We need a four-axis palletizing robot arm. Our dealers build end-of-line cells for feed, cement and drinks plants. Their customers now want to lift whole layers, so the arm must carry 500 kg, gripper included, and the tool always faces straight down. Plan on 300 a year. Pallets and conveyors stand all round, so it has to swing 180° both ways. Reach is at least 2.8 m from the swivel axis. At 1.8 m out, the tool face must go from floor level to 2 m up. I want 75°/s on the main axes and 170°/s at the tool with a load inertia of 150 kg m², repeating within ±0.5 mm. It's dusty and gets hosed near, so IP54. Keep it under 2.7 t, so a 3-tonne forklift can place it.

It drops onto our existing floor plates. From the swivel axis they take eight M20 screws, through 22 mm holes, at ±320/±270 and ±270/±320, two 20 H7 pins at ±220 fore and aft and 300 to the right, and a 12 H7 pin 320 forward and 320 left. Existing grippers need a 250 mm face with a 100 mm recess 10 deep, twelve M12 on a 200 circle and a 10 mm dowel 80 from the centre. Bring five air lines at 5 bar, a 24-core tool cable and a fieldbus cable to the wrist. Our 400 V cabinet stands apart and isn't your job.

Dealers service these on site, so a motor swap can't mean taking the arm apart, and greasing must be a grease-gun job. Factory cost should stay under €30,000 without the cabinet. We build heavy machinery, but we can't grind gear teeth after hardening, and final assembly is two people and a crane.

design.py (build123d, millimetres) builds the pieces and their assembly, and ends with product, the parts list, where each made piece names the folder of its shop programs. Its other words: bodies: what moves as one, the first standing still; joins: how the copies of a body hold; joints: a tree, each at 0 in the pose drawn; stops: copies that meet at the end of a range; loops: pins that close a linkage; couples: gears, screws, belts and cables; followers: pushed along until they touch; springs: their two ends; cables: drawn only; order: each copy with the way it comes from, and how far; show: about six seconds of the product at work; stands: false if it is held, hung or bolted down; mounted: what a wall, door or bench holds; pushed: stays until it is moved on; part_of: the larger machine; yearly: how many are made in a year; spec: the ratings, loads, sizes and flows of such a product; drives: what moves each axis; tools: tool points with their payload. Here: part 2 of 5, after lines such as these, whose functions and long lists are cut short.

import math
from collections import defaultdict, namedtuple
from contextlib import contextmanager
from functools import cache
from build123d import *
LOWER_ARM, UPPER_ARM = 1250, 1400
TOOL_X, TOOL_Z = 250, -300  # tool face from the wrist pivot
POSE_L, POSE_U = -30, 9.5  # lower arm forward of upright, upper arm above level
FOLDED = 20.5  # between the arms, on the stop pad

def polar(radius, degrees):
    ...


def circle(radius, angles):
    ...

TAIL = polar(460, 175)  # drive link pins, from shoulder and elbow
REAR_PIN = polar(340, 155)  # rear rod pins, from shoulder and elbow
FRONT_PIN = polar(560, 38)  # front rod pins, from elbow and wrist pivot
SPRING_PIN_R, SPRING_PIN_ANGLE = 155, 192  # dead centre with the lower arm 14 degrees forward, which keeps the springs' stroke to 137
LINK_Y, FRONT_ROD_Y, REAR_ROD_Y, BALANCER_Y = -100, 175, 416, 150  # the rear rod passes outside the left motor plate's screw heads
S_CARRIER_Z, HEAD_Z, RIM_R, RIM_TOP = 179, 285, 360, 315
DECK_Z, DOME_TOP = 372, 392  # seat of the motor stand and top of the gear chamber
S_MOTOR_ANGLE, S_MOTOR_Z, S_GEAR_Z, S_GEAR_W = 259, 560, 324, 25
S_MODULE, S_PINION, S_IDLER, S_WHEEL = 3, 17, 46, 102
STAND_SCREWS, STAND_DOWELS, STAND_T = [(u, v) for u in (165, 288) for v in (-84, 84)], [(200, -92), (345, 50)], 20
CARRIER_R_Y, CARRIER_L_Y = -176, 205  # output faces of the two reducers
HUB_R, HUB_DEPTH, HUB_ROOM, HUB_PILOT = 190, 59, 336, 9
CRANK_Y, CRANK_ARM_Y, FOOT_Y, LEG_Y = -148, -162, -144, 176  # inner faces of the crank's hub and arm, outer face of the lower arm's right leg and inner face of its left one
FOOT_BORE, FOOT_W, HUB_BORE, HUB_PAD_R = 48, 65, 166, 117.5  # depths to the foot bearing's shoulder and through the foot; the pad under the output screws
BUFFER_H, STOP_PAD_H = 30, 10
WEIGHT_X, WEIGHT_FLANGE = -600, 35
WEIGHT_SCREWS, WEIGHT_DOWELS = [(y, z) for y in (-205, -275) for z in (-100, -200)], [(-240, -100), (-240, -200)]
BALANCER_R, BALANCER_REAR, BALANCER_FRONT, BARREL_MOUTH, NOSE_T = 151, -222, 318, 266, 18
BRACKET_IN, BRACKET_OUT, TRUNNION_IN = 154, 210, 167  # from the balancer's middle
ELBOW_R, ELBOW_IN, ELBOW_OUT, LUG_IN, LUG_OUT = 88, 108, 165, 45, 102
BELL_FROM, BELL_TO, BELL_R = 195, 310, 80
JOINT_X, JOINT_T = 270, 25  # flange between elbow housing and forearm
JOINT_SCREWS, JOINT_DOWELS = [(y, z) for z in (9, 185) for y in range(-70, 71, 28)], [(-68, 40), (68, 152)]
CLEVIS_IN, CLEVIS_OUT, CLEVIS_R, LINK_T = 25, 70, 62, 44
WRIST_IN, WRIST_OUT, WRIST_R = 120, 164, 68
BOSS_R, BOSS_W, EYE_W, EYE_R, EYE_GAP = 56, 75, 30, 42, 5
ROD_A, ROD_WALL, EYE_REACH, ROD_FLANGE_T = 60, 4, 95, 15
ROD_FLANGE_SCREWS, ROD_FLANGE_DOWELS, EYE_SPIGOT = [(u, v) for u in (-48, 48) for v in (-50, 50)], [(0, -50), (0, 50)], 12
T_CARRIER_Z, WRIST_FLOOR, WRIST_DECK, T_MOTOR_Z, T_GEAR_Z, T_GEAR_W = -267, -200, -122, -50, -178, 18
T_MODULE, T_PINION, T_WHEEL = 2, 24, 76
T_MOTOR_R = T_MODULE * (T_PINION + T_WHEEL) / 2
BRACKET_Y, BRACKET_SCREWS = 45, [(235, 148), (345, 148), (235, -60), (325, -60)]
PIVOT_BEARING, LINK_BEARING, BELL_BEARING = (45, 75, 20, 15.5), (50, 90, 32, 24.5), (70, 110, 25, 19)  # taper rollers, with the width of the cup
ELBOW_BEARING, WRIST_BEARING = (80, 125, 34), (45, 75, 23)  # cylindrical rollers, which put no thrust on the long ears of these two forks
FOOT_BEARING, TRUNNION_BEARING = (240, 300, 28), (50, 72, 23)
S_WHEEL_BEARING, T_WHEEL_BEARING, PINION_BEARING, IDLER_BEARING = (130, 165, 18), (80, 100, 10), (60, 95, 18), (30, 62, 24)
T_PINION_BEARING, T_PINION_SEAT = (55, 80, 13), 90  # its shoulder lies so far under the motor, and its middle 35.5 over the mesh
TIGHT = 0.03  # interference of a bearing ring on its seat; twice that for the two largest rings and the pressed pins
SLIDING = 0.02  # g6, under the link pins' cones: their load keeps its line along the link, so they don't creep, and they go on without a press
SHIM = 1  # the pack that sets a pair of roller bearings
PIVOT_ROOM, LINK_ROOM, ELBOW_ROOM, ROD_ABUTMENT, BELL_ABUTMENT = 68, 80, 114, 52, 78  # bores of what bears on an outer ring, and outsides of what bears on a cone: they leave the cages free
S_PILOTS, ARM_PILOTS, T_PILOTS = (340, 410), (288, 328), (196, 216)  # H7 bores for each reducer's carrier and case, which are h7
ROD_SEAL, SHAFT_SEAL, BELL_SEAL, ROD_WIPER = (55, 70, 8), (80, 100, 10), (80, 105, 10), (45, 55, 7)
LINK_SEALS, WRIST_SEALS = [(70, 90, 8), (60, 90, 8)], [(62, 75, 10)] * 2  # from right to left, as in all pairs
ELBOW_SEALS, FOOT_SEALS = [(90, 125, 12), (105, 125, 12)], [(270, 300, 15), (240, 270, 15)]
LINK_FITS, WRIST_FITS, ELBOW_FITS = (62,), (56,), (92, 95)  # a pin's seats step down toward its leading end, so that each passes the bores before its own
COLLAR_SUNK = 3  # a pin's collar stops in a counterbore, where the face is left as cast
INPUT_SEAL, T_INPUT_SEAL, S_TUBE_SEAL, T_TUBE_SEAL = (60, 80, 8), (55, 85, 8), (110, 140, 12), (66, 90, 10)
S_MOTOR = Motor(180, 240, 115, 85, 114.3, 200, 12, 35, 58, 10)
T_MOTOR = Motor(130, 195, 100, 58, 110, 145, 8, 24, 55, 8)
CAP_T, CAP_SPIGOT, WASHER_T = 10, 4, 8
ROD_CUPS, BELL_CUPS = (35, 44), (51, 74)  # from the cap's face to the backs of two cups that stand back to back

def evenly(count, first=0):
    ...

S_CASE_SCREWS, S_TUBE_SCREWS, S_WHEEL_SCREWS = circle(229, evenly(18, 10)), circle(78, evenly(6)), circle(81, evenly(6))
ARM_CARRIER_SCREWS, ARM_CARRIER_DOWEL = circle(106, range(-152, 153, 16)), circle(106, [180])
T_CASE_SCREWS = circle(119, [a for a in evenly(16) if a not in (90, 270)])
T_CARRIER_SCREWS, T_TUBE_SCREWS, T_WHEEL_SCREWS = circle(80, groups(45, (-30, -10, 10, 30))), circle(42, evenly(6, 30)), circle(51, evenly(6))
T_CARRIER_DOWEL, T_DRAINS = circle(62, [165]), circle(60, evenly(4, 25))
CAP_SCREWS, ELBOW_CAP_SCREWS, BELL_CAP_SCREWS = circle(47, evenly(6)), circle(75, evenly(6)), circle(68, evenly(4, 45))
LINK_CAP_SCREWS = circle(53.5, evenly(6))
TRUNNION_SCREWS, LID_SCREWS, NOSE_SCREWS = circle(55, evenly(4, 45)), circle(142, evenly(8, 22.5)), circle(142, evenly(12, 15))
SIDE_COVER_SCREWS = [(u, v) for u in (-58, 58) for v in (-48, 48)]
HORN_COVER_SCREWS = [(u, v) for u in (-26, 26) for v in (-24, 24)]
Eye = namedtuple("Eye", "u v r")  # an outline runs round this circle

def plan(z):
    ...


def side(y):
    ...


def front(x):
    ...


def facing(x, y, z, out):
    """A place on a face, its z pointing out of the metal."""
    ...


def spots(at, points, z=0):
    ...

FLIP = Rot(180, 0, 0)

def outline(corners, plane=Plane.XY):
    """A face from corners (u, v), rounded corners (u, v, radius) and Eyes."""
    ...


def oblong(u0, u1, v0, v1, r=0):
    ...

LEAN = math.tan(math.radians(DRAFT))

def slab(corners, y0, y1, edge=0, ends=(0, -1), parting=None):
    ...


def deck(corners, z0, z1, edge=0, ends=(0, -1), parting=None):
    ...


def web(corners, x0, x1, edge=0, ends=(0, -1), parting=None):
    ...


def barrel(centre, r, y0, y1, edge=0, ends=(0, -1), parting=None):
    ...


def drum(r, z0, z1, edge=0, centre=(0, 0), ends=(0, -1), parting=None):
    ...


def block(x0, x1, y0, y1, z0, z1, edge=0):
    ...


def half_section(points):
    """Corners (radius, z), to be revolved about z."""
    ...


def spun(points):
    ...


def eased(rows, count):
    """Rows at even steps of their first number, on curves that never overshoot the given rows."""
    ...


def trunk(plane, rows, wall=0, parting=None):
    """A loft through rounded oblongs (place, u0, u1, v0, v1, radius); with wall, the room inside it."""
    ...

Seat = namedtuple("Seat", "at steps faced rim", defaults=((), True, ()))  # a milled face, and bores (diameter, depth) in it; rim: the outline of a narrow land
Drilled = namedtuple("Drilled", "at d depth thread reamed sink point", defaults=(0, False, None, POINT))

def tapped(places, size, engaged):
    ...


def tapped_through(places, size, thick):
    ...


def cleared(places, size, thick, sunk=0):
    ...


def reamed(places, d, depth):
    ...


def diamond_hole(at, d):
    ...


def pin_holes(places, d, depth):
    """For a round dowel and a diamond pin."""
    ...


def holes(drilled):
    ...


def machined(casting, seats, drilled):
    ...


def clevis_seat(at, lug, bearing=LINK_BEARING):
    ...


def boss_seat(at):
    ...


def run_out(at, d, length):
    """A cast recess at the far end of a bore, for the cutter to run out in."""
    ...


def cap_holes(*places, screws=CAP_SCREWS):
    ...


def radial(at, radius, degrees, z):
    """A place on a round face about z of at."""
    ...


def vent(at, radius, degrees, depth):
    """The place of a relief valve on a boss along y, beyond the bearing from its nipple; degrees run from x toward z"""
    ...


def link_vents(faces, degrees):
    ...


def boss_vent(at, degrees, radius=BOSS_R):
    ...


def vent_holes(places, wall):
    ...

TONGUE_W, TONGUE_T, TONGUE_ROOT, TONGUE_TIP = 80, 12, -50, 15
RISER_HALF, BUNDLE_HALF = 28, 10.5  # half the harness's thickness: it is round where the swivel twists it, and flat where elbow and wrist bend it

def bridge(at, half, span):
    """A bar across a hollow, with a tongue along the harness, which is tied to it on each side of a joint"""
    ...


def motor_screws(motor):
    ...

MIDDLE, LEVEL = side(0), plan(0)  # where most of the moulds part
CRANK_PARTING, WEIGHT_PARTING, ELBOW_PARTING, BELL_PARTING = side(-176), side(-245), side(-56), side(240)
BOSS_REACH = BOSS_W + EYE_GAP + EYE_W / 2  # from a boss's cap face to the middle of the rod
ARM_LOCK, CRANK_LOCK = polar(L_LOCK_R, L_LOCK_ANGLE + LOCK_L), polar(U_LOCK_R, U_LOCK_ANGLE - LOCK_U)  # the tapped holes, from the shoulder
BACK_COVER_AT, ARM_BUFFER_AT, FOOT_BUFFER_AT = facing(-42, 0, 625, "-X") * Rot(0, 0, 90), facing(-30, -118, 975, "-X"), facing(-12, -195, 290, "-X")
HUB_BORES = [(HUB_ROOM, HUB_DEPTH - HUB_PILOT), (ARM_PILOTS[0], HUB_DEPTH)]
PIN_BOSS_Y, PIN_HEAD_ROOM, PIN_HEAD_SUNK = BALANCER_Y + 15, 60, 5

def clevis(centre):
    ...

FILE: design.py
CRANK_AT, CRANK_INNER, WEIGHT_AT = facing(0, CARRIER_R_Y, 0, "-Y"), facing(0, CRANK_Y, 0, "+Y"), Location(front(WEIGHT_X))
LINK_VENTS = link_vents(clevis(TAIL), 150)
CRANK_SEATS = [Seat(CRANK_AT * Pos(0, 0, HUB_DEPTH), HUB_BORES), Seat(CRANK_INNER, [(140, CRANK_Y - CARRIER_R_Y + 1)]),
               *(clevis_seat(at, CLEVIS_OUT - CLEVIS_IN) for at in clevis(TAIL)), Seat(facing(WEIGHT_X, -240, -150, "-X"))]
CRANK_HOLES = [*cleared(spots(CRANK_INNER, ARM_CARRIER_SCREWS), 16, CRANK_Y - CARRIER_R_Y), *reamed(spots(CRANK_AT, ARM_CARRIER_DOWEL), 12, 15), *cap_holes(*clevis(TAIL), screws=LINK_CAP_SCREWS),
               *cleared(spots(WEIGHT_AT, WEIGHT_SCREWS, WEIGHT_FLANGE), 20, WEIGHT_FLANGE), *pin_holes([at * FLIP for at in spots(WEIGHT_AT, WEIGHT_DOWELS)], 12, 18), *tapped_through([facing(CRANK_LOCK[0], -210, CRANK_LOCK[1], "-Y")], 24, 45), *vent_holes(LINK_VENTS, CLEVIS_R - LINK_BEARING[1] / 2)]


@cache
def cast_crank():
    near, far = LINK_Y - CLEVIS_OUT, LINK_Y + CLEVIS_OUT
    with BuildPart() as crank:
        add(trunk(front, [(-440, near + 2, -129, -60, 88, 12), (-398, near + 1, -128, -68, 78, 12), (-340, -192, -128, -72, 62, 14), (-235, -202, -141, -88, 40, 14), (-195, -211, -150, -98, 44, 14), (-125, -212, -170, -112, 84, 14)]))
        add(slab([(-420, -18), (-300, -18, 12), (-300, 14, 12), (-420, 54)], -220, near - 4), mode=Mode.SUBTRACT)  # recess before the cap
        add(barrel((0, 0), HUB_R + 7, CRANK_Y - 1, 0), mode=Mode.SUBTRACT)  # clears the lower arm's foot
        add(slab([(-290, 10, 20), (-262, 44, 30), (-100, 156), (-60, -172), (-215, -104, 40)], -217, CRANK_ARM_Y, 6, parting=CRANK_PARTING))  # root of the arm, for 74 kN in the drive link at full reach
        add(block(-320, -246, -212, -171, -80, FOOT_BUFFER_AT.position.X - STOP_PAD_H, 5).rotate(Axis.Y, FOLDED))  # meets the lower arm's stop pad
        add(barrel((0, 0), HUB_R, CARRIER_R_Y - HUB_DEPTH, CRANK_Y, 5, parting=CRANK_PARTING))
        add(slab([(100, -80), (195, -20), (231, -102, 14), (200, -145, 150), (115, -222, 12), (60, -160)], -210, CRANK_ARM_Y - 3, 6, parting=CRANK_PARTING))  # stop lug
        add(slab([Eye(*TAIL, CLEVIS_R - 3), (-490, -80, 20), (-315, -80, 20), (-315, 8, 20)], near + 4, far - 4, 6))
        add(barrel(TAIL, CLEVIS_R, near, far, 3))
        add(slab([(-420, -40), (-500, 60), (-585, -50, 20), (-585, -232), (-535, -232, 12), (-535, -160, 30), (-485, -80, 30)], near + 5, -128, 8))
        add(web(oblong(-307, -135, -236, -64, 24), WEIGHT_X, WEIGHT_X + WEIGHT_FLANGE, 5, ends=(-1,)))
        add(deck([(-580, -285), (-580, -150), (-505, -150), (-505, -175, 10)], -162, -138, 6))  # gusset
        add(slab([(-620, -26), (-290, -26), (-290, 160), (-620, 160)], LINK_Y - CLEVIS_IN, LINK_Y + CLEVIS_IN), mode=Mode.SUBTRACT)
    return crank.part


def make_crank():
    return machined(cast_crank(), CRANK_SEATS, CRANK_HOLES)


WEIGHT_ROWS = [  # z; x and y of the inner rear, rear and outer rear corners; y of the outer front corner; x of the front face
    (-243, -932, -140, -840, -390, -680, -560, -568, -617), (-110, -940, -140, -874, -378, -680, -588, -596, -617), (40, -940, -140, -888, -365, -680, -612, -618, -612),
    (180, -918, -150, -865, -360, -680, -596, -588, -523), (285, -890, -182, -835, -345, -712, -555, -548, -520), (376, -855, -203, -810, -335, -715, -505, -505, -520)]
CELL_ROWS = [(-215, -876, -196, -790, -366, -695, -480, -510, -669), (-110, -882, -196, -822, -354, -695, -505, -535, -669), (40, -882, -196, -834, -342, -695, -525, -558, -664),
             (180, -858, -210, -809, -338, -650, -535, -530, -583), (285, -830, -242, -778, -328, -680, -495, -490, -580), (340, -815, -252, -765, -322, -682, -470, -466, -580)]
WEIGHT_EDGE, WEIGHT_RIBS = 24, (-310, -420)
CORE_COVER_AT = facing(-770, -140, -70, "+Y")
WEIGHT_SEATS = [Seat(facing(WEIGHT_X, -240, -150, "+X"))]
WEIGHT_HOLES = [*tapped(spots(WEIGHT_AT, WEIGHT_SCREWS), 20, 35), *tapped(spots(CORE_COVER_AT, SIDE_COVER_SCREWS), 6, 9), *reamed(spots(WEIGHT_AT, WEIGHT_DOWELS), 12, 18), *tapped(spots(Pos(0, 0, 376 + WEIGHT_EDGE * math.cos(math.radians(8))), [(x, y) for x in (-710, -560) for y in (-255, -395)]), 12, 24)]


def weight_section(row, inset=0, rise=0, rounding=1):
    """The lower sections lean with the underside. Top, underside and front fall away from the parting."""
    z, xa, ya, xb, yb, xc, yc, yd, xd = row
    parting, (bottom, *_), (top, *_) = WEIGHT_PARTING.origin.Y, WEIGHT_ROWS[0], WEIGHT_ROWS[-1]
    lean, fall = max(40 - z, 0) / 860, 1.5 * LEAN * (2 * z - top - bottom) / (top - bottom)
    corners = [(xa + inset, ya - inset, 38), (xb + inset, yb, 170), (xc + inset / 2, yc + inset, 50), (xd - inset + 1.5 * LEAN * (yd - parting), yd + inset, 28), (xd - inset + 1.5 * LEAN * (ya - parting), ya - inset, 38)]
    return outline([((x + 635) * math.hypot(1, lean), (y - parting) * math.hypot(1, fall), r * rounding - inset) for x, y, r in corners], Plane((-635, parting, z + rise), x_dir=(1, 0, -lean), z_dir=(lean, -fall * math.hypot(1, lean), 1)))


def weight_cells(grown=0):
    return Solid.make_loft([weight_section(row, -grown, math.copysign(grown, row[0]), 0.2).outer_wire() for row in CELL_ROWS], ruled=True)


@cache
def cast_counterweight():
    with BuildPart() as weight:
        rows = list(eased(WEIGHT_ROWS, 13))
        rounding = [(WEIGHT_EDGE * (1 - math.sin(t)), WEIGHT_EDGE * math.cos(t)) for t in map(math.radians, (8, 30, 55, 90))]
        loft([*(weight_section(rows[0], inset, -rise) for inset, rise in rounding), *(weight_section(row) for row in rows[1:-1]), *(weight_section(rows[-1], inset, rise) for inset, rise in rounding[::-1])], ruled=True)
        add(trunk(front, [(WEIGHT_X - 40, -360, -160, -240, -22, 50), (WEIGHT_X, -310, -172, -232, -62, 26)]))  # pad for the crank's flange
        # Three cored cells keep the iron to the foundry's thickest wall
        add(weight_cells() - [block(-1000, -400, y, y + 46, -300, 400) for y in WEIGHT_RIBS], mode=Mode.SUBTRACT)
        add([deck(oblong(-44, 44, -34, 34, 20), -180, 9).moved(CORE_COVER_AT), deck(oblong(20, 90, -34, 34, 20), -290, -220).moved(CORE_COVER_AT)], mode=Mode.SUBTRACT)
    return weight.part


def make_counterweight():
    return machined(cast_counterweight(), WEIGHT_SEATS, WEIGHT_HOLES)


# ---------------------------------------------------------------- drive link, from its lower pin
LINK_EYE_R, LIFTING_HOLE = 52, (-110, 950)
LINK_OUTLINE = [Eye(0, 0, LINK_EYE_R), (-45, 200, 200), (-110, 340, 200), (-110, 835, 120), (-48, 925, 90), (-48, 1020, 100), (5, 1095, 200), Eye(0, LOWER_ARM, LINK_EYE_R), (-260, 980, 260), (-260, 290, 260)]
LINK_SEATS = [Seat(facing(0, -LINK_T / 2, z, "-Y"), [(LINK_SEALS[0][0] + 2, COLLAR_SUNK), (LINK_FITS[0], LINK_T - 1.5)], False) for z in (0, LOWER_ARM)]

@cache
def cast_drive_link():
    with BuildPart() as link:
        add(slab(LINK_OUTLINE, -LINK_T / 2, LINK_T / 2, parting=MIDDLE))
        add(barrel(LIFTING_HOLE, 21, -40, 40), mode=Mode.SUBTRACT)
        fillet([e for k in (0, -1) for e in link.faces().sort_by(Axis.Y)[k].edges()], 10)
        add([run_out(seat.at, LINK_FITS[0], LINK_T) for seat in LINK_SEATS], mode=Mode.SUBTRACT)
    return link.part


def make_drive_link():
    return machined(cast_drive_link(), LINK_SEATS, [])


# ---------------------------------------------------------------- upper arm, from the elbow axis, x along the arm
ELBOW_ROWS = [(-455, -166, -34, -12, 98, 14), (-370, -166, -34, 4, 136, 18), (-270, -150, 42, 14, 170, 20), (-200, -122, 88, 22, 187, 22), (-130, -100, 100, 24, 200, 22), (100, -100, 100, 2, 200, 22), (JOINT_X - 10, -100, 100, 0, 200, 22)]
ELBOW_INSIDE, UPPER_WALL = [(-345, -160, -22, 57, 143, 20), (-285, -150, 30, 14, 164, 20), *ELBOW_ROWS[3:-1], (JOINT_X - 45, -100, 100, 1, 200, 22)], 13
JOINT_AT, SIDE_COVER_AT = Location(front(JOINT_X)), facing(160, -98, 100, "-Y")
HARNESS_WAY = (-175, 205)  # the floor is open this far, for the bow that the harness makes before the shaft
ELBOW_SEATS = [*(clevis_seat(at, CLEVIS_OUT - CLEVIS_IN) for at in clevis(TAIL)), Seat(facing(0, -LUG_OUT, 0, "-Y"), [(ELBOW_FITS[0], LUG_OUT - LUG_IN + 1)], False),
               Seat(facing(0, LUG_OUT, 0, "+Y"), [(ELBOW_SEALS[1][0] + 3, COLLAR_SUNK), (ELBOW_FITS[1], LUG_OUT - LUG_IN + 1)], False), Seat(JOINT_AT * Pos(0, 185))]
ELBOW_HOLES = [*cap_holes(*clevis(TAIL), screws=LINK_CAP_SCREWS), *tapped(spots(JOINT_AT, JOINT_SCREWS), 12, 22), *pin_holes(spots(JOINT_AT, JOINT_DOWELS), 10, 17), *tapped(spots(SIDE_COVER_AT, SIDE_COVER_SCREWS), 6, 8),
               *tapped_through(spots(Pos(0, 0, 200), [(x, y) for x in (-110, 110) for y in (-62, 55)]), 10, UPPER_WALL + 3), *vent_holes(LINK_VENTS, CLEVIS_R - LINK_BEARING[1] / 2)]


@cache
def cast_elbow_housing():
    near, far = LINK_Y - CLEVIS_OUT, LINK_Y + CLEVIS_OUT
    with BuildPart() as housing:
        add(trunk(front, ELBOW_ROWS, parting=ELBOW_PARTING))
        add(barrel(TAIL, CLEVIS_R, near, far, 3))
        add(web(oblong(-103, 103, -10, 204, 12), JOINT_X - 36, JOINT_X, 4, ends=(0,)))
        fillet(housing.faces().sort_by(Axis.X)[-1].edges(), 1.5)
        add(trunk(front, ELBOW_INSIDE, UPPER_WALL, ELBOW_PARTING), mode=Mode.SUBTRACT)
        for y0, y1 in ((-LUG_OUT, -LUG_IN), (LUG_IN, LUG_OUT)):
            add(slab([Eye(0, 0, 98), (95, 70, 20), (-125, 70, 20)], y0, y1, 8))
        add(deck(oblong(*HARNESS_WAY, 1 - LUG_IN, LUG_IN - 1, 30), -20, 60), mode=Mode.SUBTRACT)
        add(trunk(front, [(JOINT_X - 60, -55, 55, 22, 172, 20), (JOINT_X - 8, -55, 55, 42, 152, 20), (JOINT_X + 9, -55, 55, 42, 152, 20)]), mode=Mode.SUBTRACT)  # flared for the harness
        add(slab(oblong(-12, 75, 122, 146, 5), -106, -95, 2, ends=(0,), parting=ELBOW_PARTING))  # zero mark pad
        add(slab(oblong(88, 232, 38, 162, 16), -120, -98), mode=Mode.SUBTRACT)  # seat of the side cover
        add(slab(oblong(114, 206, 62, 138, 14), -120, -80), mode=Mode.SUBTRACT)
        add(slab([(-560, -60), (-290, -60), (-305, 5), (-380, 80, 20), (-395, 190), (-560, 190)], LINK_Y - CLEVIS_IN, LINK_Y + CLEVIS_IN), mode=Mode.SUBTRACT)
    return housing.part


def make_elbow_housing():
    return machined(cast_elbow_housing(), ELBOW_SEATS, ELBOW_HOLES)


FOREARM_ROWS = [(JOINT_X + 10, -90, 90, 27, 168, 20), (440, -87, 87, 27, 168, 20), (735, -80, 80, 0, 138, 20), (785, -79, 79, -26, 132, 20), (1010, -74, 74, -28, 108, 20), (1120, -72, 72, -40, 97, 20),
                (1335, -111, 111, -60, 73, 18), (UPPER_ARM, -111, 111, -64, 65, 18)]
FOREARM_WALL, FOREARM_END, PRONG_IN = 12, WRIST_IN - 5, 45
BELLY_COVER_AT, FOREARM_TIE = Pos(1228, 0, -55) * Rot(0, 5, 0) * FLIP, Pos(460, 0, 66) * Rot(0, 12, 180)
LIP, LIP_R, LIP_W = (1297, -47), 10, 85  # the harness leaves the forearm over a bead
FOREARM_PADS = [Pos(565, 0, 159) * Rot(0, 6, 0), Pos(1065, 0, 106) * Rot(0, 6, 0)]
FOREARM_SEATS = [Seat(JOINT_AT * Pos(0, 185) * FLIP), *(Seat(facing(UPPER_ARM, way * FOREARM_END, 0, out), [(WRIST_FITS[0], FOREARM_END - PRONG_IN + 1)]) for way, out in ((-1, "-Y"), (1, "+Y")))]
FOREARM_HOLES = [*cleared(spots(JOINT_AT, JOINT_SCREWS, JOINT_T), 12, JOINT_T), *reamed([at * FLIP for at in spots(JOINT_AT, JOINT_DOWELS)], 10, 17),
                 *tapped(spots(BELLY_COVER_AT, SIDE_COVER_SCREWS), 6, 8), *(h for at in FOREARM_PADS for h in tapped_through(spots(at, [(0, -48), (0, 48)]), 8, 19))]


@cache
def cast_forearm():
    with BuildPart() as arm:
        add(trunk(front, FOREARM_ROWS, parting=MIDDLE))
        add(web(oblong(-101, 101, -8, 202, 12), JOINT_X, JOINT_X + JOINT_T))
        fillet(arm.edges(Select.NEW), 5)
        add(barrel((UPPER_ARM, 0), WRIST_R, -FOREARM_END, FOREARM_END, 5))
        add(deck(oblong(-74, 74, -63, 63, 16), -20, 0).moved(BELLY_COVER_AT))
        for at in FOREARM_PADS:  # seats for the user's valves
            add(deck(oblong(-20, 20, -66, 66, 8), -12, 0, 2).moved(at))
        add(trunk(front, [(JOINT_X + 35, *FOREARM_ROWS[0][1:]), *FOREARM_ROWS[1:-1]], FOREARM_WALL, MIDDLE), mode=Mode.SUBTRACT)
        add(web(oblong(-55, 55, 41, 154, 20), JOINT_X - 9, JOINT_X + 45), mode=Mode.SUBTRACT)
        add(deck(oblong(1345, 1500, -PRONG_IN, PRONG_IN, 30), -100, 100), mode=Mode.SUBTRACT)  # harness way between the prongs
        add(slab([(1300, 40), (1300, -30), (1312, -90), (1380, -90), (1380, 40)], -46, 46), mode=Mode.SUBTRACT)
        add(deck(oblong(-46, 46, -36, 36, 14), -30, 9).moved(BELLY_COVER_AT), mode=Mode.SUBTRACT)
        add(bridge(FOREARM_TIE, BUNDLE_HALF, 82))
        add(barrel(LIP, LIP_R, -50, 50))
    return arm.part


def make_forearm():
    return machined(cast_forearm(), FOREARM_SEATS, FOREARM_HOLES)


# ---------------------------------------------------------------- bell crank, from the elbow axis
BELL_HUB = facing(0, BELL_TO, 0, "+Y")
BELL_FRONT, BELL_REAR = facing(FRONT_PIN[0], FRONT_ROD_Y + BOSS_REACH, FRONT_PIN[1], "+Y"), facing(REAR_PIN[0], REAR_ROD_Y - BOSS_REACH, REAR_PIN[1], "-Y")
BELL_SEATS = [Seat(BELL_HUB, [(BELL_BEARING[1], BELL_CUPS[1] + BELL_BEARING[3]), (BELL_SEAL[1], BELL_TO - BELL_FROM - 1.5)]), boss_seat(BELL_FRONT), boss_seat(BELL_REAR)]
BELL_VENTS = [boss_vent(BELL_FRONT, 90), boss_vent(BELL_REAR, 150), vent(BELL_HUB, BELL_R + 0.5, 270, BELL_CUPS[1] + BELL_BEARING[3] + 5)]
BELL_HOLES = [*cap_holes(BELL_FRONT, BELL_REAR), *tapped(spots(BELL_HUB, BELL_CAP_SCREWS), 8, 13), *vent_holes(BELL_VENTS, BELL_R - BELL_SEAL[1] / 2)]


@cache
def cast_bell_crank():
    front_y, rear_y = FRONT_ROD_Y + BOSS_REACH, REAR_ROD_Y - BOSS_REACH
    tip_y = rear_y + 8, rear_y + 60
    with BuildPart() as bell:
        add(slab([Eye(0, 0, 74), (222, 140, 300), Eye(*FRONT_PIN, BOSS_R - 5), (-165, 228, 12), (-165, 30, 12)], 215, 265, 8, parting=BELL_PARTING))
        for y0, y1, mouth in ((200, 229, 200), (251, 280, 280)):
            add(slab([(45, 95, 25), (345, 325, 12), (-105, 198, 15), (-105, 95, 20)], y0, y1, 5, parting=side(mouth)), mode=Mode.SUBTRACT)
        add(trunk(front, [(REAR_PIN[0], *tip_y, 94, 194, 10), (-245, *tip_y, 72, 207, 10), (-215, rear_y - 16, rear_y + 50, 58, 214, 10), (-175, 238, 306, 40, 222, 10), (-135, 217, 263, 22, 231, 10)]))
        add(slab([(232 + u, 232 + v, 4) for u, v in circle(22, evenly(4))], 211, 235, 2, ends=(0,), parting=BELL_PARTING))  # pad for the levelling gauge
        add(barrel((0, 0), BELL_R + 1, BELL_FROM, BELL_TO, 3, parting=BELL_PARTING))
        add(barrel(FRONT_PIN, BOSS_R, front_y - BOSS_W, front_y, 3, parting=BELL_PARTING))
        add(barrel(REAR_PIN, BOSS_R, rear_y, rear_y + BOSS_W, 3))
        add([run_out(BELL_HUB, BELL_SEAL[1], BELL_TO - BELL_FROM), *(run_out(at, ROD_SEAL[1], BOSS_W) for at in (BELL_FRONT, BELL_REAR))], mode=Mode.SUBTRACT)
    return bell.part


def make_bell_crank():
    return machined(cast_bell_crank(), BELL_SEATS, BELL_HOLES)


ROD_PIN_D = 35
EYE_SEATS = [Seat(Pos(0, 0, EYE_W / 2), [(ROD_PIN_D, EYE_W + 1)]), Seat(Pos(0, 0, -EYE_W / 2) * FLIP)]


@cache
def cast_rod_eye():
    """Cast steel; a spigot centres its shank on the tube, and it is faced and bored after welding."""
    half = ROD_A / 2
    with BuildPart() as eye:
        add(drum(EYE_R, -EYE_W / 2, EYE_W / 2, 3, parting=LEVEL))
        add(trunk(front, [(15, -half + 2, half - 2, -12, 12, 5), (64, -half + 1, half - 1, -13, 13, 6), (84, -half, half, -half, half, 8), (EYE_REACH, -half, half, -half, half, 8)], parting=LEVEL))
        add(trunk(front, [(x, -w, w, -w, w, 6) for x, w in ((EYE_REACH, half - ROD_WALL - 0.4), (EYE_REACH + EYE_SPIGOT, half - ROD_WALL - 1.4))]))
    return eye.part


def make_rod_eye():
    return machined(cast_rod_eye(), EYE_SEATS, [])


# ---------------------------------------------------------------- wrist housing, from the wrist pivot
HORN_ROWS = [(-150, 250, 386, -135, 157, 22), (-112, 240, 386, -108, 157, 22), (0, 215, 388, -55, 157, 20), (110, 205, 456, 2, 157, 18), (180, 225, 456, 30, 157, 16), (265, 352, 456, 82, 154, 14), (335, 404, 484, 102, 151, 12)]
WRIST_EARS = [facing(0, way * WRIST_OUT, 0, out) for way, out in ((-1, "-Y"), (1, "+Y"))]
HORN_BOSS = facing(FRONT_PIN[0], FRONT_ROD_Y - BOSS_REACH, FRONT_PIN[1], "-Y")
WRIST_UNDER, T_MOTOR_AT = facing(TOOL_X, 0, WRIST_FLOOR, "-Z"), Pos(TOOL_X, -T_MOTOR_R, T_MOTOR_Z)
HORN_COVER_AT, BRACKET_AT, WRIST_NIPPLE = facing(459, 95, 160, "+X"), facing(0, BRACKET_Y, 0, "-Y"), facing(TOOL_X, -T_MOTOR_R - 66, -92, "-Y")
WRIST_OUTLET = Pos(TOOL_X + 66, 0, WRIST_DECK)
WRIST_VENTS, HORN_VENT = [vent(at, WRIST_R, 150, CAP_SPIGOT + WRIST_BEARING[2] + 3) for at in WRIST_EARS], boss_vent(HORN_BOSS, 90, BOSS_R + 3)
WRIST_TIE = Rot(0, 45, 0) * Pos(95, 0) * Rot(0, 180, 0)  # it aims the harness at the pivot's axis, so the lines bend to either side of straight
WRIST_SEATS = [*(clevis_seat(at, WRIST_OUT - WRIST_IN, WRIST_BEARING) for at in WRIST_EARS), boss_seat(HORN_BOSS), Seat(WRIST_UNDER, [(T_PILOTS[1], 13)]),
               Seat(WRIST_UNDER * Pos(0, 0, -48), [(T_WHEEL_BEARING[1] - TIGHT, 10), (T_TUBE_SEAL[1], 23)], False), Seat(T_MOTOR_AT, [(T_MOTOR.pilot, 6), (T_INPUT_SEAL[1], 22), (T_PINION_BEARING[1] - TIGHT, T_PINION_SEAT)])]
WRIST_HOLES = [*cap_holes(*WRIST_EARS, HORN_BOSS), *tapped(spots(WRIST_UNDER, T_CASE_SCREWS), 10, 30), *tapped(spots(T_MOTOR_AT, motor_screws(T_MOTOR)), 8, 16),
               *tapped(spots(HORN_COVER_AT, HORN_COVER_SCREWS), 5, 10), *tapped(spots(BRACKET_AT, BRACKET_SCREWS), 6, 14), *tapped_through([WRIST_NIPPLE], 10, 27), *tapped_through([WRIST_OUTLET], 10, 30),
               *vent_holes(WRIST_VENTS, WRIST_R - WRIST_BEARING[1] / 2), *vent_holes([HORN_VENT], BOSS_R + 3 - ROD_SEAL[1] / 2)]


@cache
def cast_wrist_housing():
    """The reducer's screws go in by three diameters, and break before these threads strip."""
    horn_y = FRONT_ROD_Y - BOSS_REACH
    with BuildPart() as wrist:
        add(trunk(plan, HORN_ROWS))
        add(slab([(150, WRIST_DECK - 5), (364, WRIST_DECK - 5), (364, 5, 20), (425, 100, 20), (425, 172, 25), (150, 172)], -200, WRIST_IN + 1), mode=Mode.SUBTRACT)  # room for motor and plugs
        add(slab([Eye(0, 0, WRIST_R - 3), (120, -185, 20), (330, -185), (400, 150), (400, 312), (335, 254, 100), (72, 66, 80)], WRIST_IN + 1, WRIST_OUT - 8, 6))
        add(slab([Eye(0, 0, WRIST_R - 3), (120, -185, 20), (230, -185), (230, WRIST_DECK), (95, WRIST_DECK + 8, 85)], -WRIST_OUT + 4, -WRIST_IN - 1, 7))
        add(slab([(44, -112, 5), (118, -176, 15), (135, -176), (135, -136), (104, -136, 15), (76, -112, 5)], -WRIST_IN - 9, WRIST_IN + 9))  # web that ties the ears together
        add(slab([(-82, 36), (-82, BUNDLE_HALF), (TONGUE_TIP, BUNDLE_HALF, 5), (TONGUE_TIP, BUNDLE_HALF + TONGUE_T, 5), (-21, BUNDLE_HALF + TONGUE_T, 8), (-35, 36)], -TONGUE_W / 2, TONGUE_W / 2, 3).moved(WRIST_TIE))  # tongue for the harness's tie
        add(deck([(112, -152, 45), (387, -152, 75), (387, 158, 40), (112, 158, 45)], WRIST_FLOOR + 12, WRIST_DECK, 9))
        add(drum(134, WRIST_FLOOR, WRIST_FLOOR + 20, 3, (TOOL_X, 0)))
        add(deck(oblong(-66, 66, -66, 65, 12), -95, 0, 6, ends=(0,)).moved(T_MOTOR_AT))
        for left, right, out, z0, z1 in ((-70, 74, -70, -128, -93), (-74, 100, -74, -136, -122)):  # ledges under the motor's pedestal
            add(deck(oblong(left, right, out, -20, 18), z0, z1, 4).moved(T_MOTOR_AT))
        for y0, y1 in ((-WRIST_OUT, -WRIST_IN), (WRIST_IN, WRIST_OUT)):
            add(barrel((0, 0), WRIST_R, y0, y1, 4))
        add(barrel(FRONT_PIN, BOSS_R + 2, 40, horn_y + 1), mode=Mode.SUBTRACT)
        add(barrel(FRONT_PIN, BOSS_R + 3, horn_y, horn_y + BOSS_W, 3))
        add(run_out(HORN_BOSS, ROD_SEAL[1], BOSS_W), mode=Mode.SUBTRACT)
        add(web(oblong(55, 135, 122, 198, 10), 440, 459))  # seat of the horn cover
        add(web(oblong(76, 114, 135, 170, 8), 415, 470), mode=Mode.SUBTRACT)
        add(trunk(plan, [(150, 290, 442, 58, 119, 12), (185, 290, 442, 58, 119, 12), (265, 385, 440, 98, 130, 10)]), mode=Mode.SUBTRACT)
        add(slab(oblong(105, 168, -10, 30, 8), WRIST_IN - 4, WRIST_IN + 6, 2, ends=(0,)))  # zero mark pad
        for u, v in BRACKET_SCREWS:
            add(barrel((u, v), 12, BRACKET_Y, WRIST_IN + 9))
        add(spun([(0, -210), (84, -210), (84, -181), (106, -176, 6), (106, -152, 6), (37, -152), (37, -115), (0, -115)]).moved(Pos(TOOL_X, 0)), mode=Mode.SUBTRACT)  # gear chamber
        add([drum(r, WRIST_FLOOR, -148, 6, (TOOL_X + u, v), ends=(-1,)) for r, a in ((17, 48), (17, 132), (17, 226), (11, 312)) for u, v in circle(135 + r, [a])], mode=Mode.SUBTRACT)  # corners cored from below
        add(block(140, 350, 62, WRIST_IN - 1, WRIST_DECK - 18, WRIST_DECK + 20, 8), mode=Mode.SUBTRACT)
        add(spun([(0, -188), (31, -188), (31, -160), (36, -152), (36, 0), (0, 0)]).moved(Pos(TOOL_X, -T_MOTOR_R)), mode=Mode.SUBTRACT)
    return wrist.part


def make_wrist_housing():
    return machined(cast_wrist_housing(), WRIST_SEATS, WRIST_HOLES)


# ---------------------------------------------------------------- balancer barrel, from its trunnions, z toward the rod
BARREL_SIDES = [facing(0, way * (TRUNNION_IN - 2), 0, out) for way, out in ((-1, "-Y"), (1, "+Y"))]
BARREL_REAR, BARREL_FRONT, BARREL_ROOM, MOUTH_LENGTH = facing(0, 0, BALANCER_REAR, "-Z"), Pos(0, 0, BALANCER_FRONT), 136, 34
TRUNNION_BORES = [(78.2, 3), (TRUNNION_BEARING[1] - TIGHT, 3 + TRUNNION_BEARING[2]), (62, 4.5 + TRUNNION_BEARING[2]), (48, 35)]  # the last leaves a lip, which keeps the loose inner ring out of the springs' room
BARREL_SEATS = [*(Seat(at, [(BARREL_MOUTH, MOUTH_LENGTH + 1)]) for at in (BARREL_REAR, BARREL_FRONT)), *(Seat(at, TRUNNION_BORES) for at in BARREL_SIDES)]
BARREL_HOLES = [*tapped(spots(BARREL_REAR, LID_SCREWS), 8, 13), *tapped(spots(BARREL_FRONT, NOSE_SCREWS), 8, 17)]


@cache
def cast_balancer_barrel():
    r, rear, nose, mouth = BALANCER_R, BALANCER_REAR, BALANCER_FRONT, BARREL_MOUTH / 2 - 4
    band = [(BARREL_ROOM, -40), (BARREL_ROOM - 2, -34), (BARREL_ROOM - 2, 34), (BARREL_ROOM, 40)]  # backs the lips behind the trunnion bearings
    with BuildPart() as shell:
        revolve(half_section([(0, rear), (r, rear), (r, rear + 40), (r - 3, rear + 90), (r - 3, 26, 6), (r, 32, 6), (r, 56, 6), (r - 3, 62, 6), (r - 3, nose - 90), (r, nose - 40), (r, nose), (0, nose)]), Axis.Z)
        add(barrel((0, 0), 52, 2 - TRUNNION_IN, TRUNNION_IN - 2))
        revolve(half_section([(0, rear), (mouth, rear), (mouth, rear + MOUTH_LENGTH - 4), (BARREL_ROOM, rear + MOUTH_LENGTH + 3), *band, (BARREL_ROOM, nose - MOUTH_LENGTH - 3), (mouth, nose - MOUTH_LENGTH + 4), (mouth, nose), (0, nose)]), Axis.Z, mode=Mode.SUBTRACT)
    return shell.part


def make_balancer_barrel():
    return machined(cast_balancer_barrel(), BARREL_SEATS, BARREL_HOLES)


# ---------------------------------------------------------------- eye of the balancer rod, from its pin
ROD_END_REACH, ROD_END_R, ROD_END_W, EYE_BEARING_D = 88, 56, 26, 62
ROD_END_SEATS = [Seat(facing(0, ROD_END_W / 2, 0, "+Y"), [(EYE_BEARING_D - 2 * TIGHT, ROD_END_W + 1)]), Seat(facing(0, -ROD_END_W / 2, 0, "-Y")), Seat(facing(0, 0, -ROD_END_REACH, "-Z"))]
ROD_END_HOLES = tapped([ROD_END_SEATS[-1].at], 24, 27)


@cache
def cast_balancer_eye():
    with BuildPart() as eye:
        add(slab([Eye(0, 0, ROD_END_R), (-18, 4 - ROD_END_REACH), (18, 4 - ROD_END_REACH)], 1 - ROD_END_W / 2, ROD_END_W / 2 - 1, 3, parting=MIDDLE))  # its flanks run straight from the ring into the shank
        add(barrel((0, 0), 37, -ROD_END_W / 2, ROD_END_W / 2, parting=MIDDLE))
        add(trunk(plan, [(-ROD_END_REACH, -22, 22, -22, 22, 8), (-56, -24, 24, -21, 21, 8), (-38, -28, 28, -11, 11, 5), (-22, -34, 34, -11, 11, 5)], parting=MIDDLE))
    return eye.part


def make_balancer_eye():
    return machined(cast_balancer_eye(), ROD_END_SEATS, ROD_END_HOLES)


# ================================================================ turned pieces
# outside and inside: (diameter, length) from z0 upward; ground: the diameters that are ground
Turned = namedtuple("Turned", "z0 outside inside holes ground", defaults=((), (), ()))
Teeth = namedtuple("Teeth", "module count z0 z1")
Keyway = namedtuple("Keyway", "width reach z0 z1")
RUN_OUT = 8  # a groove under a blind keyway takes the tool and its chips
BACKLASH = 0.15
JOURNAL, ELBOW_JOURNAL, BELL_JOURNAL = (size[0] + TIGHT for size in (PIVOT_BEARING, ELBOW_BEARING, BELL_BEARING))


def end_thread(at, size, engaged):
    """A tapped hole in the end of a pin."""
    return tapped([at], size, engaged)


def clevis_pin(reach, bearing, seals, seats, half, sunk=0, fit=TIGHT):
    """From its leading end: journal, seal track, seats (diameter, length), the collar that it stops on, journal. half: of the eye's width. It goes in chilled, and grips as it warms."""
    journal, track = (bearing[0] + fit, bearing[2] - 1), reach - CAP_SPIGOT - bearing[2] - half
    steps = [journal, (seals[1][0], track), *((d + 2 * TIGHT, length) for d, length in seats), (seals[0][0], track + sunk), journal]
    return Turned(CAP_SPIGOT + 1 - reach, steps, ground=tuple(d for d, _ in steps))


def cap(bearing, spigot, radius, screws, room, under=0):
    """Its spigot bears on an outer ring; a grease nipple stands in the middle."""
    return Turned(-spigot, [(bearing[1] - 0.1, spigot), (2 * radius, CAP_T)], [(room, spigot + under), (0, CAP_T - under)],
                  [*cleared(spots(Pos(0, 0, CAP_T), screws), 6, CAP_T, sunk=6), *tapped_through([Pos(0, 0, CAP_T)], 6, CAP_T - under)])


def tip(teeth):
    return teeth.module * (teeth.count + 2)


PIVOT_CAP, LINK_CAP = cap(WRIST_BEARING, CAP_SPIGOT - SHIM, BOSS_R, CAP_SCREWS, PIVOT_ROOM), cap(LINK_BEARING, CAP_SPIGOT - SHIM, CLEVIS_R, LINK_CAP_SCREWS, LINK_ROOM, under=2)
ROD_CAP = cap(PIVOT_BEARING, ROD_CUPS[0] - PIVOT_BEARING[3], BOSS_R, CAP_SCREWS, 70, under=4)
LINK_PIN = clevis_pin(CLEVIS_OUT, LINK_BEARING, LINK_SEALS, [(LINK_FITS[0], LINK_T - COLLAR_SUNK)], LINK_T / 2, COLLAR_SUNK, -SLIDING)  # 78 kN on each bearing in an emergency stop, half its static rating
# A short pin is shrunk into each prong, which leaves the wrist pivot's middle to the harness; its thread draws the bearing on, and takes a puller
WRIST_STEPS = [(WRIST_FITS[0] + 2 * TIGHT, FOREARM_END - PRONG_IN - 1), (WRIST_SEALS[0][0], WRIST_OUT - CAP_SPIGOT - WRIST_BEARING[2] - FOREARM_END), (WRIST_BEARING[0] + TIGHT, WRIST_BEARING[2] - 1)]
WRIST_PIN = Turned(PRONG_IN + 1, WRIST_STEPS, holes=end_thread(Pos(0, 0, WRIST_OUT - CAP_SPIGOT - 1), 12, 18), ground=tuple(d for d, _ in WRIST_STEPS))
ROLLER_D, ROLLER_W = 100, 87  # it turns on the elbow shaft, between the lugs; the harness only leans on it, and isn't bent round it
HARNESS_ROLLER = Turned(-ROLLER_W / 2, [(ROLLER_D, ROLLER_W)], [(ELBOW_FITS[0] + 0.5, ROLLER_W)])
ROD_END_Z, ROD_CONES = -(BOSS_W + EYE_GAP + EYE_W), (ROD_CUPS[0] - PIVOT_BEARING[2], ROD_CUPS[1] + PIVOT_BEARING[2])
ROD_PIN = Turned(ROD_END_Z + 1, [(ROD_PIN_D - 0.03, EYE_W - 1), (ROD_SEAL[0], BOSS_W + EYE_GAP - ROD_CONES[1]), (JOURNAL, ROD_CONES[1] - ROD_CONES[0] - 1)],
                 holes=[*end_thread(Pos(0, 0, ROD_END_Z + 1) * FLIP, 16, 26), *end_thread(Pos(0, 0, -ROD_CONES[0] - 1), 12, 18)], ground=(ROD_PIN_D - 0.03, ROD_SEAL[0], JOURNAL))
ROD_GAP, BELL_GAP = ROD_CUPS[1] - ROD_CUPS[0], BELL_CUPS[1] - BELL_CUPS[0]  # a cone is as wide as its bearing, so spacer and shim equal the cups' spacer
ROD_SPACER, ROD_CUP_SPACER = Turned(0, [(ROD_ABUTMENT, ROD_GAP - SHIM)], [(45.1, ROD_GAP - SHIM)]), Turned(0, [(PIVOT_BEARING[1] - 0.2, ROD_GAP)], [(PIVOT_ROOM, ROD_GAP)])
ROD_WASHER = Turned(0, [(54, ROD_WASHER_T := 6)], [(13.5, ROD_WASHER_T)])
END_WASHER = Turned(0, [(56, WASHER_T)], [(17.5, WASHER_T)])
ELBOW_TRACK = ELBOW_OUT - CAP_SPIGOT - ELBOW_BEARING[2] - LUG_OUT
ELBOW_STEPS = [(ELBOW_JOURNAL, ELBOW_BEARING[2] - 1), (ELBOW_SEALS[0][0], ELBOW_TRACK), (ELBOW_FITS[0] + 0.07, LUG_OUT + LUG_IN - 1), (ELBOW_FITS[1] + 0.07, LUG_OUT - LUG_IN + 1 - COLLAR_SUNK),
               (ELBOW_SEALS[1][0], ELBOW_TRACK + COLLAR_SUNK), (ELBOW_JOURNAL, 84), (BELL_JOURNAL, 71.5)]  # it goes in chilled, from the left, up to its collar
ELBOW_SHAFT = Turned(CAP_SPIGOT + 1 - ELBOW_OUT, ELBOW_STEPS, holes=end_thread(Pos(0, 0, 282.5), 16, 25), ground=tuple(d for d, _ in ELBOW_STEPS))
ELBOW_CAP_HOLES = cleared(spots(Pos(0, 0, 12), ELBOW_CAP_SCREWS), 8, 12, sunk=8)
ELBOW_CAP = Turned(SHIM - CAP_SPIGOT, [(ELBOW_BEARING[1] - 0.1, CAP_SPIGOT - SHIM), (2 * ELBOW_R, 12)], [(ELBOW_ROOM, CAP_SPIGOT - SHIM), (0, 12)], [*ELBOW_CAP_HOLES, *tapped_through([Pos(0, 0, 12)], 6, 12)])
ELBOW_RING = Turned(ELBOW_CAP.z0, ELBOW_CAP.outside, [(ELBOW_ROOM, 2), (90, CAP_SPIGOT - SHIM), (SHAFT_SEAL[1], 10)], ELBOW_CAP_HOLES)
BELL_SPACER, BELL_CUP_SPACER = Turned(0, [(BELL_ABUTMENT, BELL_GAP - SHIM)], [(70.1, BELL_GAP - SHIM)]), Turned(0, [(BELL_BEARING[1] - 0.2, BELL_GAP)], [(98, BELL_GAP)])
BELL_WASHER = Turned(0, [(84, 10)], [(17.5, 10)])
BELL_SPIGOT = BELL_CUPS[0] - BELL_BEARING[3]
BELL_CAP = Turned(-BELL_SPIGOT, [(BELL_BEARING[1] - 0.1, BELL_SPIGOT), (2 * BELL_R, 12)], [(104, BELL_SPIGOT + 3), (0, 9)], [*cleared(spots(Pos(0, 0, 12), BELL_CAP_SCREWS), 8, 12, sunk=8), *tapped_through([Pos(30, 0, 12)], 6, 9)])
SLEEVE_H, SLEEVE_COLLAR = FOOT_Y - CRANK_Y + FOOT_W, FOOT_Y - CRANK_Y + FOOT_BORE - FOOT_BEARING[2] - 1
CRANK_SLEEVE = Turned(-10, [(139.95, 10), (FOOT_SEALS[0][0], SLEEVE_COLLAR), (FOOT_BEARING[0] - 0.04, SLEEVE_H - SLEEVE_COLLAR)], [(120, 20), (164, SLEEVE_H - 10)],
                      cleared(spots(Pos(0, 0, SLEEVE_H), ARM_CARRIER_SCREWS), 16, SLEEVE_H))  # the foot bearing floats on it, between two lip seals
TRUNNION_NIPPLE, TRUNNION_GREASE_Z = Pos(0, 0, 2), TRUNNION_IN - BRACKET_OUT - 5 - TRUNNION_BEARING[2] / 2  # sunk, to clear the drive link; a cross hole meets the bearing's grease groove
TRUNNION_SHANK = BRACKET_OUT - TRUNNION_IN + 2.8
TRUNNION_PIN = Turned(-25 - TRUNNION_SHANK, [(TRUNNION_BEARING[0] - 0.01, 25), (59.96, TRUNNION_SHANK), (140, 12)], [(0, TRUNNION_SHANK + 27), (26, 10)],
                      [*cleared(spots(Pos(0, 0, 12), TRUNNION_SCREWS), 10, 12, sunk=7), Drilled(TRUNNION_NIPPLE, 10, 4 - TRUNNION_GREASE_Z, 10), Drilled(radial(Location(), 25, 0, TRUNNION_GREASE_Z), 4, 23)])
BALANCER_PIN = Turned(PIN_END := BALANCER_Y - 13 - CARRIER_L_Y, [(39.98, 27), (50 + 2 * TIGHT, -PIN_END - 27 - PIN_HEAD_SUNK), (PIN_HEAD_ROOM - 1, PIN_HEAD_SUNK - 1)], holes=end_thread(Pos(0, 0, PIN_END) * FLIP, 16, 26), ground=(39.98, 50 + 2 * TIGHT))
PISTON_T, PISTON_SUNK, PISTON_FLOOR, SPRING_STEP, NOSE_SPIGOT, ROD_D, ROD_LENGTH = 12, 21, 42, 10, 5, 45, 547

# Three nested springs, right, left and right-handed, pull with 13 kN at dead centre and 47 kN at full reach. They stay under 490 MPa, 35% of their strength, and swing by 360 at most
Spring = namedtuple("Spring", "outer wire coils free steps hand")  # steps: how many steps of piston and nose it stands on
OUTER_SPRING, INNER_SPRING, CORE_SPRING = Spring(258, 34, 8.5, 585, 0, "right"), Spring(180, 24, 12, 558, 1, "left"), Spring(122, 16, 17.75, 543, 2, "right")
SPRING_PILOTS = [s.outer - 2 * s.wire - 2 for s in (OUTER_SPRING, INNER_SPRING, CORE_SPRING)]  # each is centred at both ends within 1, and lies 5 from the next
SPRING_SEAT = BALANCER_FRONT - NOSE_SPIGOT
GUIDE_D, GUIDE_WALL, GUIDE_LENGTH = 80, 17, 300  # a tube on the rod keeps the slender core spring straight
ROD_FLATS = (41, 14, 46)  # across, from and to: a spanner holds the rod there while eye and piston are tightened
BALANCER_PISTON = Turned(0, [(246, PISTON_T), *zip(SPRING_PILOTS, (SPRING_STEP, SPRING_STEP, 18))], [(32, PISTON_SUNK), (22, PISTON_FLOOR - PISTON_SUNK), (ROD_D + 0.1, 8)])
BUSH_LENGTH = 60
BALANCER_NOSE = Turned(NOSE_T - BUSH_LENGTH, [*zip(SPRING_PILOTS[::-1], (17, SPRING_STEP, SPRING_STEP)), (BARREL_MOUTH - 0.1, NOSE_SPIGOT), (2 * BALANCER_R, NOSE_T)], [(55, BUSH_LENGTH)], cleared(spots(Pos(0, 0, NOSE_T), NOSE_SCREWS), 8, NOSE_T))
BUSH_FLANGE_R, BUSH_FLANGE_T = 35, 18
BUSH_NIPPLE = radial(Location(), BUSH_FLANGE_R, 180, 7)  # feeds the groove behind the wiper
BALANCER_BUSH = Turned(-BUSH_LENGTH, [(55.1, BUSH_LENGTH), (2 * BUSH_FLANGE_R, BUSH_FLANGE_T)], [(ROD_D + 0.2, 62), (50, BUSH_FLANGE_T - 2 - ROD_WIPER[2]), (ROD_WIPER[1], ROD_WIPER[2])], [Drilled(BUSH_NIPPLE, 6, 13, 9)])  # its bore closes by 0.1 as it is pressed in
LID_T, LID_H = 12, 22
BALANCER_LID = Turned(-3, [(BARREL_MOUTH - 0.1, 3), (2 * BALANCER_R, LID_T), (260, LID_H - LID_T)], [(252, LID_H - 9), (0, 12)],
                      [*cleared(spots(Pos(0, 0, LID_T), LID_SCREWS), 8, LID_T), *tapped_through([Pos(0, 0, LID_H)], 12, 12)])  # a jack screw in the breather's hole holds the springs while the eye is pinned
S_GUARD_TUBE = Turned(S_CARRIER_Z - 8, [(176, 8), (S_TUBE_SEAL[0], 225)], [(100, 233)], cleared(spots(Pos(0, 0, S_CARRIER_Z - 8) * FLIP, S_TUBE_SCREWS), 6, 8))
T_GUARD_TUBE = Turned(T_CARRIER_Z - 6, [(98, 6), (T_TUBE_SEAL[0], 147)], [(60, 153)], cleared(spots(Pos(0, 0, T_CARRIER_Z - 6) * FLIP, T_TUBE_SCREWS), 5, 6))
TOOL_FACE = Pos(0, 0, TOOL_Z) * FLIP  # 250 across over 9, recess 100, 12 x M12 on 200, dowel 10 H7 at 80


def mirrored(points):
    return [(u, -v) for u, v in points]


TOOL_FLANGE = Turned(TOOL_Z, [(250, 9), (260, 18), (208, 11)], [(100, T_CARRIER_Z - TOOL_Z), (T_PILOTS[0], 5)],
                     [*(Drilled(at, 12, 23.5, 18) for at in spots(TOOL_FACE, circle(100, evenly(12)))), *reamed([TOOL_FACE * Pos(80, 0)], 10, 11),
                      *cleared(spots(TOOL_FACE, mirrored(T_CARRIER_SCREWS)), 10, T_CARRIER_Z - TOOL_Z, sunk=14), diamond_hole(Pos(*T_CARRIER_DOWEL[0], T_CARRIER_Z), 8),
                      *cleared(spots(TOOL_FACE, mirrored(T_DRAINS)), 8, T_CARRIER_Z - TOOL_Z)])
SLEEVE_L = DECK_Z - S_GEAR_Z - IDLER_BEARING[2]
IDLER_SLEEVE = Turned(S_GEAR_Z + IDLER_BEARING[2], [(38, 10), (52, SLEEVE_L - 10)], [(30.1, SLEEVE_L)])
IDLER_PIN = Turned(S_GEAR_Z - 8, [(38, 8), (29.98, DECK_Z + STAND_T + 5 - S_GEAR_Z)], holes=end_thread(Pos(0, 0, DECK_Z + STAND_T + 5), 16, 26), ground=(29.98,))  # clamps the bearing against the sleeve
S_WHEEL_TEETH, IDLER_TEETH = (Teeth(S_MODULE, count, S_GEAR_Z, S_GEAR_Z + S_GEAR_W) for count in (S_WHEEL, S_IDLER))
S_PINION_TEETH = Teeth(S_MODULE, S_PINION, S_GEAR_Z - 2, S_GEAR_Z + S_GEAR_W + 2)
T_WHEEL_TEETH, T_PINION_TEETH = Teeth(T_MODULE, T_WHEEL, T_GEAR_Z, T_GEAR_Z + T_GEAR_W), Teeth(T_MODULE, T_PINION, T_GEAR_Z - 2, T_GEAR_Z + T_GEAR_W + 2)
S_WHEEL_BLANK = Turned(S_GEAR_Z, [(tip(S_WHEEL_TEETH), S_GEAR_W)], [(140.03, 15), (250, 10)], cleared(spots(Pos(0, 0, S_GEAR_Z + 15), S_WHEEL_SCREWS), 8, 15), (140.03,))
IDLER_BLANK = Turned(S_GEAR_Z, [(tip(IDLER_TEETH), S_GEAR_W), (80, 4)], [(IDLER_BEARING[1] - 0.02, IDLER_BEARING[2]), (54, 5)], ground=(IDLER_BEARING[1] - 0.02,))
S_PINION_BLANK = Turned(S_PINION_TEETH.z0, [(tip(S_PINION_TEETH), S_GEAR_W + 4), (42, 25), (INPUT_SEAL[0] - 0.02, 176)], [(19, 13), (13.5, 167), (S_MOTOR.shaft + 0.03, 50)], ground=(INPUT_SEAL[0] - 0.02, S_MOTOR.shaft + 0.03))
T_WHEEL_BLANK = Turned(T_GEAR_Z, [(tip(T_WHEEL_TEETH), T_GEAR_W)], [(84.03, T_GEAR_W)], cleared(spots(Pos(0, 0, T_GEAR_Z + T_GEAR_W), T_WHEEL_SCREWS), 6, T_GEAR_W), (84.03,))
T_PINION_BLANK = Turned(T_PINION_TEETH.z0, [(tip(T_PINION_TEETH), T_GEAR_W + 4), (40, 17), (T_INPUT_SEAL[0] - 0.02, 83)], [(14, 9), (9, 66), (T_MOTOR.shaft + 0.03, 47)], ground=(T_INPUT_SEAL[0] - 0.02, T_MOTOR.shaft + 0.03))
KEY_ROOM = 0.08  # D10: a hardened pinion slides over its key, and its screw then clamps it on the shaft's end
S_KEYWAY, T_KEYWAY = Keyway(S_MOTOR.key + KEY_ROOM, 20.8, S_MOTOR_Z - 48, S_MOTOR_Z - 8), Keyway(T_MOTOR.key + KEY_ROOM, 15.3, T_MOTOR_Z - 42, T_MOTOR_Z - 8)  # DIN 6885


def contour(z0, steps, way):
    """Corners (radius, z) of a stepped outside (way 1) or inside (way -1), its edges chamfered; a low step is all chamfer."""
    points, z = [], z0
    for k, (d, length) in enumerate(steps):
        r = d / 2
        for end, neighbour in ((0, k - 1), (1, k + 1)):
            rise = way * (r - steps[neighbour][0] / 2) if 0 <= neighbour < len(steps) else 9
            c = (1 if rise >= 3 and length >= 8 else rise if rise < 2 else 0.5) if rise > 0 and d > (0 if way > 0 else 23) else 0
            pair = [(r - way * c, z + end * length), (r, z + end * length + (-c if end else c))] if c else [(r, z + end * length)]
            points += pair[::-1] if end else pair
        z += length
    return list(dict.fromkeys((round(r, 6), round(z, 6)) for r, z in points))


def turned_section(spec):
    inside = spec.inside or [(0, sum(length for _, length in spec.outside))]
    corners = contour(spec.z0, spec.outside, 1) + contour(spec.z0, inside, -1)[::-1]
    return half_section(corners)


def tooth_outline(teeth):
    """Involute teeth of 20 degrees, the first one on x."""
    pitch = teeth.module * teeth.count / 2
    base, root, top = pitch * math.cos(math.radians(20)), pitch - 1.25 * teeth.module, pitch + teeth.module + 0.2
    involute = lambda r: math.tan(a := math.acos(min(base / r, 1))) - a
    half = lambda r: math.degrees((math.pi * teeth.module / 2 - BACKLASH) / (2 * pitch) + involute(pitch) - involute(r))
    start = max(base, root)
    edges = []
    for a in evenly(teeth.count):
        rising, falling = ([polar(r, a + way * half(r)) for r in (start, (start + top) / 2, top)] for way in (-1, 1))
        feet = [polar(root, a - half(start)), polar(root, a + half(start)), polar(root, a + 360 / teeth.count - half(start))]
        edges += [Edge.make_three_point_arc(*rising), Edge.make_line(rising[2], falling[2]), Edge.make_three_point_arc(*falling[::-1]), Edge.make_line(feet[1], feet[2])]
        edges += [Edge.make_line(feet[0], rising[0]), Edge.make_line(falling[0], feet[1])] if start > root else []
    return Wire(edges)


def turned(spec, teeth=None, keyway=None):
    with BuildPart() as piece:
        revolve(turned_section(spec), Axis.Z)
        if teeth:
            gaps = Face(Wire.make_circle(tip(teeth) / 2 + 5), [tooth_outline(teeth)])
            extrude(gaps.moved(Pos(0, 0, teeth.z0)), teeth.z1 - teeth.z0, dir=(0, 0, 1), mode=Mode.SUBTRACT)
        if keyway:
            add(block(0, keyway.reach, -keyway.width / 2, keyway.width / 2, keyway.z0, keyway.z1), mode=Mode.SUBTRACT)
            add(drum(keyway.reach + 1, keyway.z0 - RUN_OUT, keyway.z0), mode=Mode.SUBTRACT)
        if spec.holes:
            add(holes(spec.holes), mode=Mode.SUBTRACT)
    return piece.part


def make_pivot_cap():
    return turned(PIVOT_CAP)


def make_link_cap():
    return turned(LINK_CAP)


def make_rod_cap():
    return turned(ROD_CAP)


def make_rod_spacer():
    return turned(ROD_SPACER)


def make_rod_cup_spacer():
    return turned(ROD_CUP_SPACER)


def make_rod_washer():
    return turned(ROD_WASHER)


def make_link_pin():
    return turned(LINK_PIN)


def make_wrist_pin():
    return turned(WRIST_PIN)


def make_rod_pin():
    return turned(ROD_PIN)


def make_end_washer():
    return turned(END_WASHER)


def make_elbow_shaft():
    return turned(ELBOW_SHAFT)


def make_elbow_cap():
    return turned(ELBOW_CAP)


def make_elbow_seal_ring():
    return turned(ELBOW_RING)


def make_bell_spacer():
    return turned(BELL_SPACER)


def make_bell_cup_spacer():
    return turned(BELL_CUP_SPACER)


def make_bell_washer():
    return turned(BELL_WASHER)


def make_bell_cap():
    return turned(BELL_CAP)


def make_crank_sleeve():
    return turned(CRANK_SLEEVE)


def make_trunnion_pin():
    return turned(TRUNNION_PIN)


def make_balancer_pin():
    return turned(BALANCER_PIN)


def make_balancer_piston():
    return turned(BALANCER_PISTON)


def make_balancer_nose():
    return turned(BALANCER_NOSE)


def make_harness_roller():
    return turned(HARNESS_ROLLER)


def make_balancer_bush():
    return turned(BALANCER_BUSH)


def make_balancer_lid():
    return turned(BALANCER_LID)


def make_swivel_guard_tube():
    return turned(S_GUARD_TUBE)


def make_flange_centre_tube():
    return turned(T_GUARD_TUBE)


def make_tool_flange():
    return turned(TOOL_FLANGE)


def make_idler_pin():
    return turned(IDLER_PIN)


def make_idler_sleeve():
    return turned(IDLER_SLEEVE)


def make_swivel_centre_gear():
    return turned(S_WHEEL_BLANK, S_WHEEL_TEETH)


def make_idler_gear():
    return turned(IDLER_BLANK, IDLER_TEETH)


def make_swivel_pinion():
    return turned(S_PINION_BLANK, S_PINION_TEETH, S_KEYWAY)


def make_wrist_centre_gear():
    return turned(T_WHEEL_BLANK, T_WHEEL_TEETH)


def make_wrist_pinion():
    return turned(T_PINION_BLANK, T_PINION_TEETH, T_KEYWAY)


BALANCER_ROD = Turned(0, [(ROD_D, ROD_LENGTH)], holes=[*end_thread(FLIP, 20, 32), *end_thread(Pos(0, 0, ROD_LENGTH), 24, 33)])


def make_balancer_rod():
    across, z0, z1 = ROD_FLATS
    with BuildPart() as rod:
        add(turned(BALANCER_ROD))
        add([block(-ROD_D, ROD_D, across / 2, ROD_D, z0, z1).rotate(Axis.Z, turn) for turn in (0, 180)], mode=Mode.SUBTRACT)
    return rod.part


PIN_FROM_SHOULDER = polar(SPRING_PIN_R, SPRING_PIN_ANGLE - POSE_L)
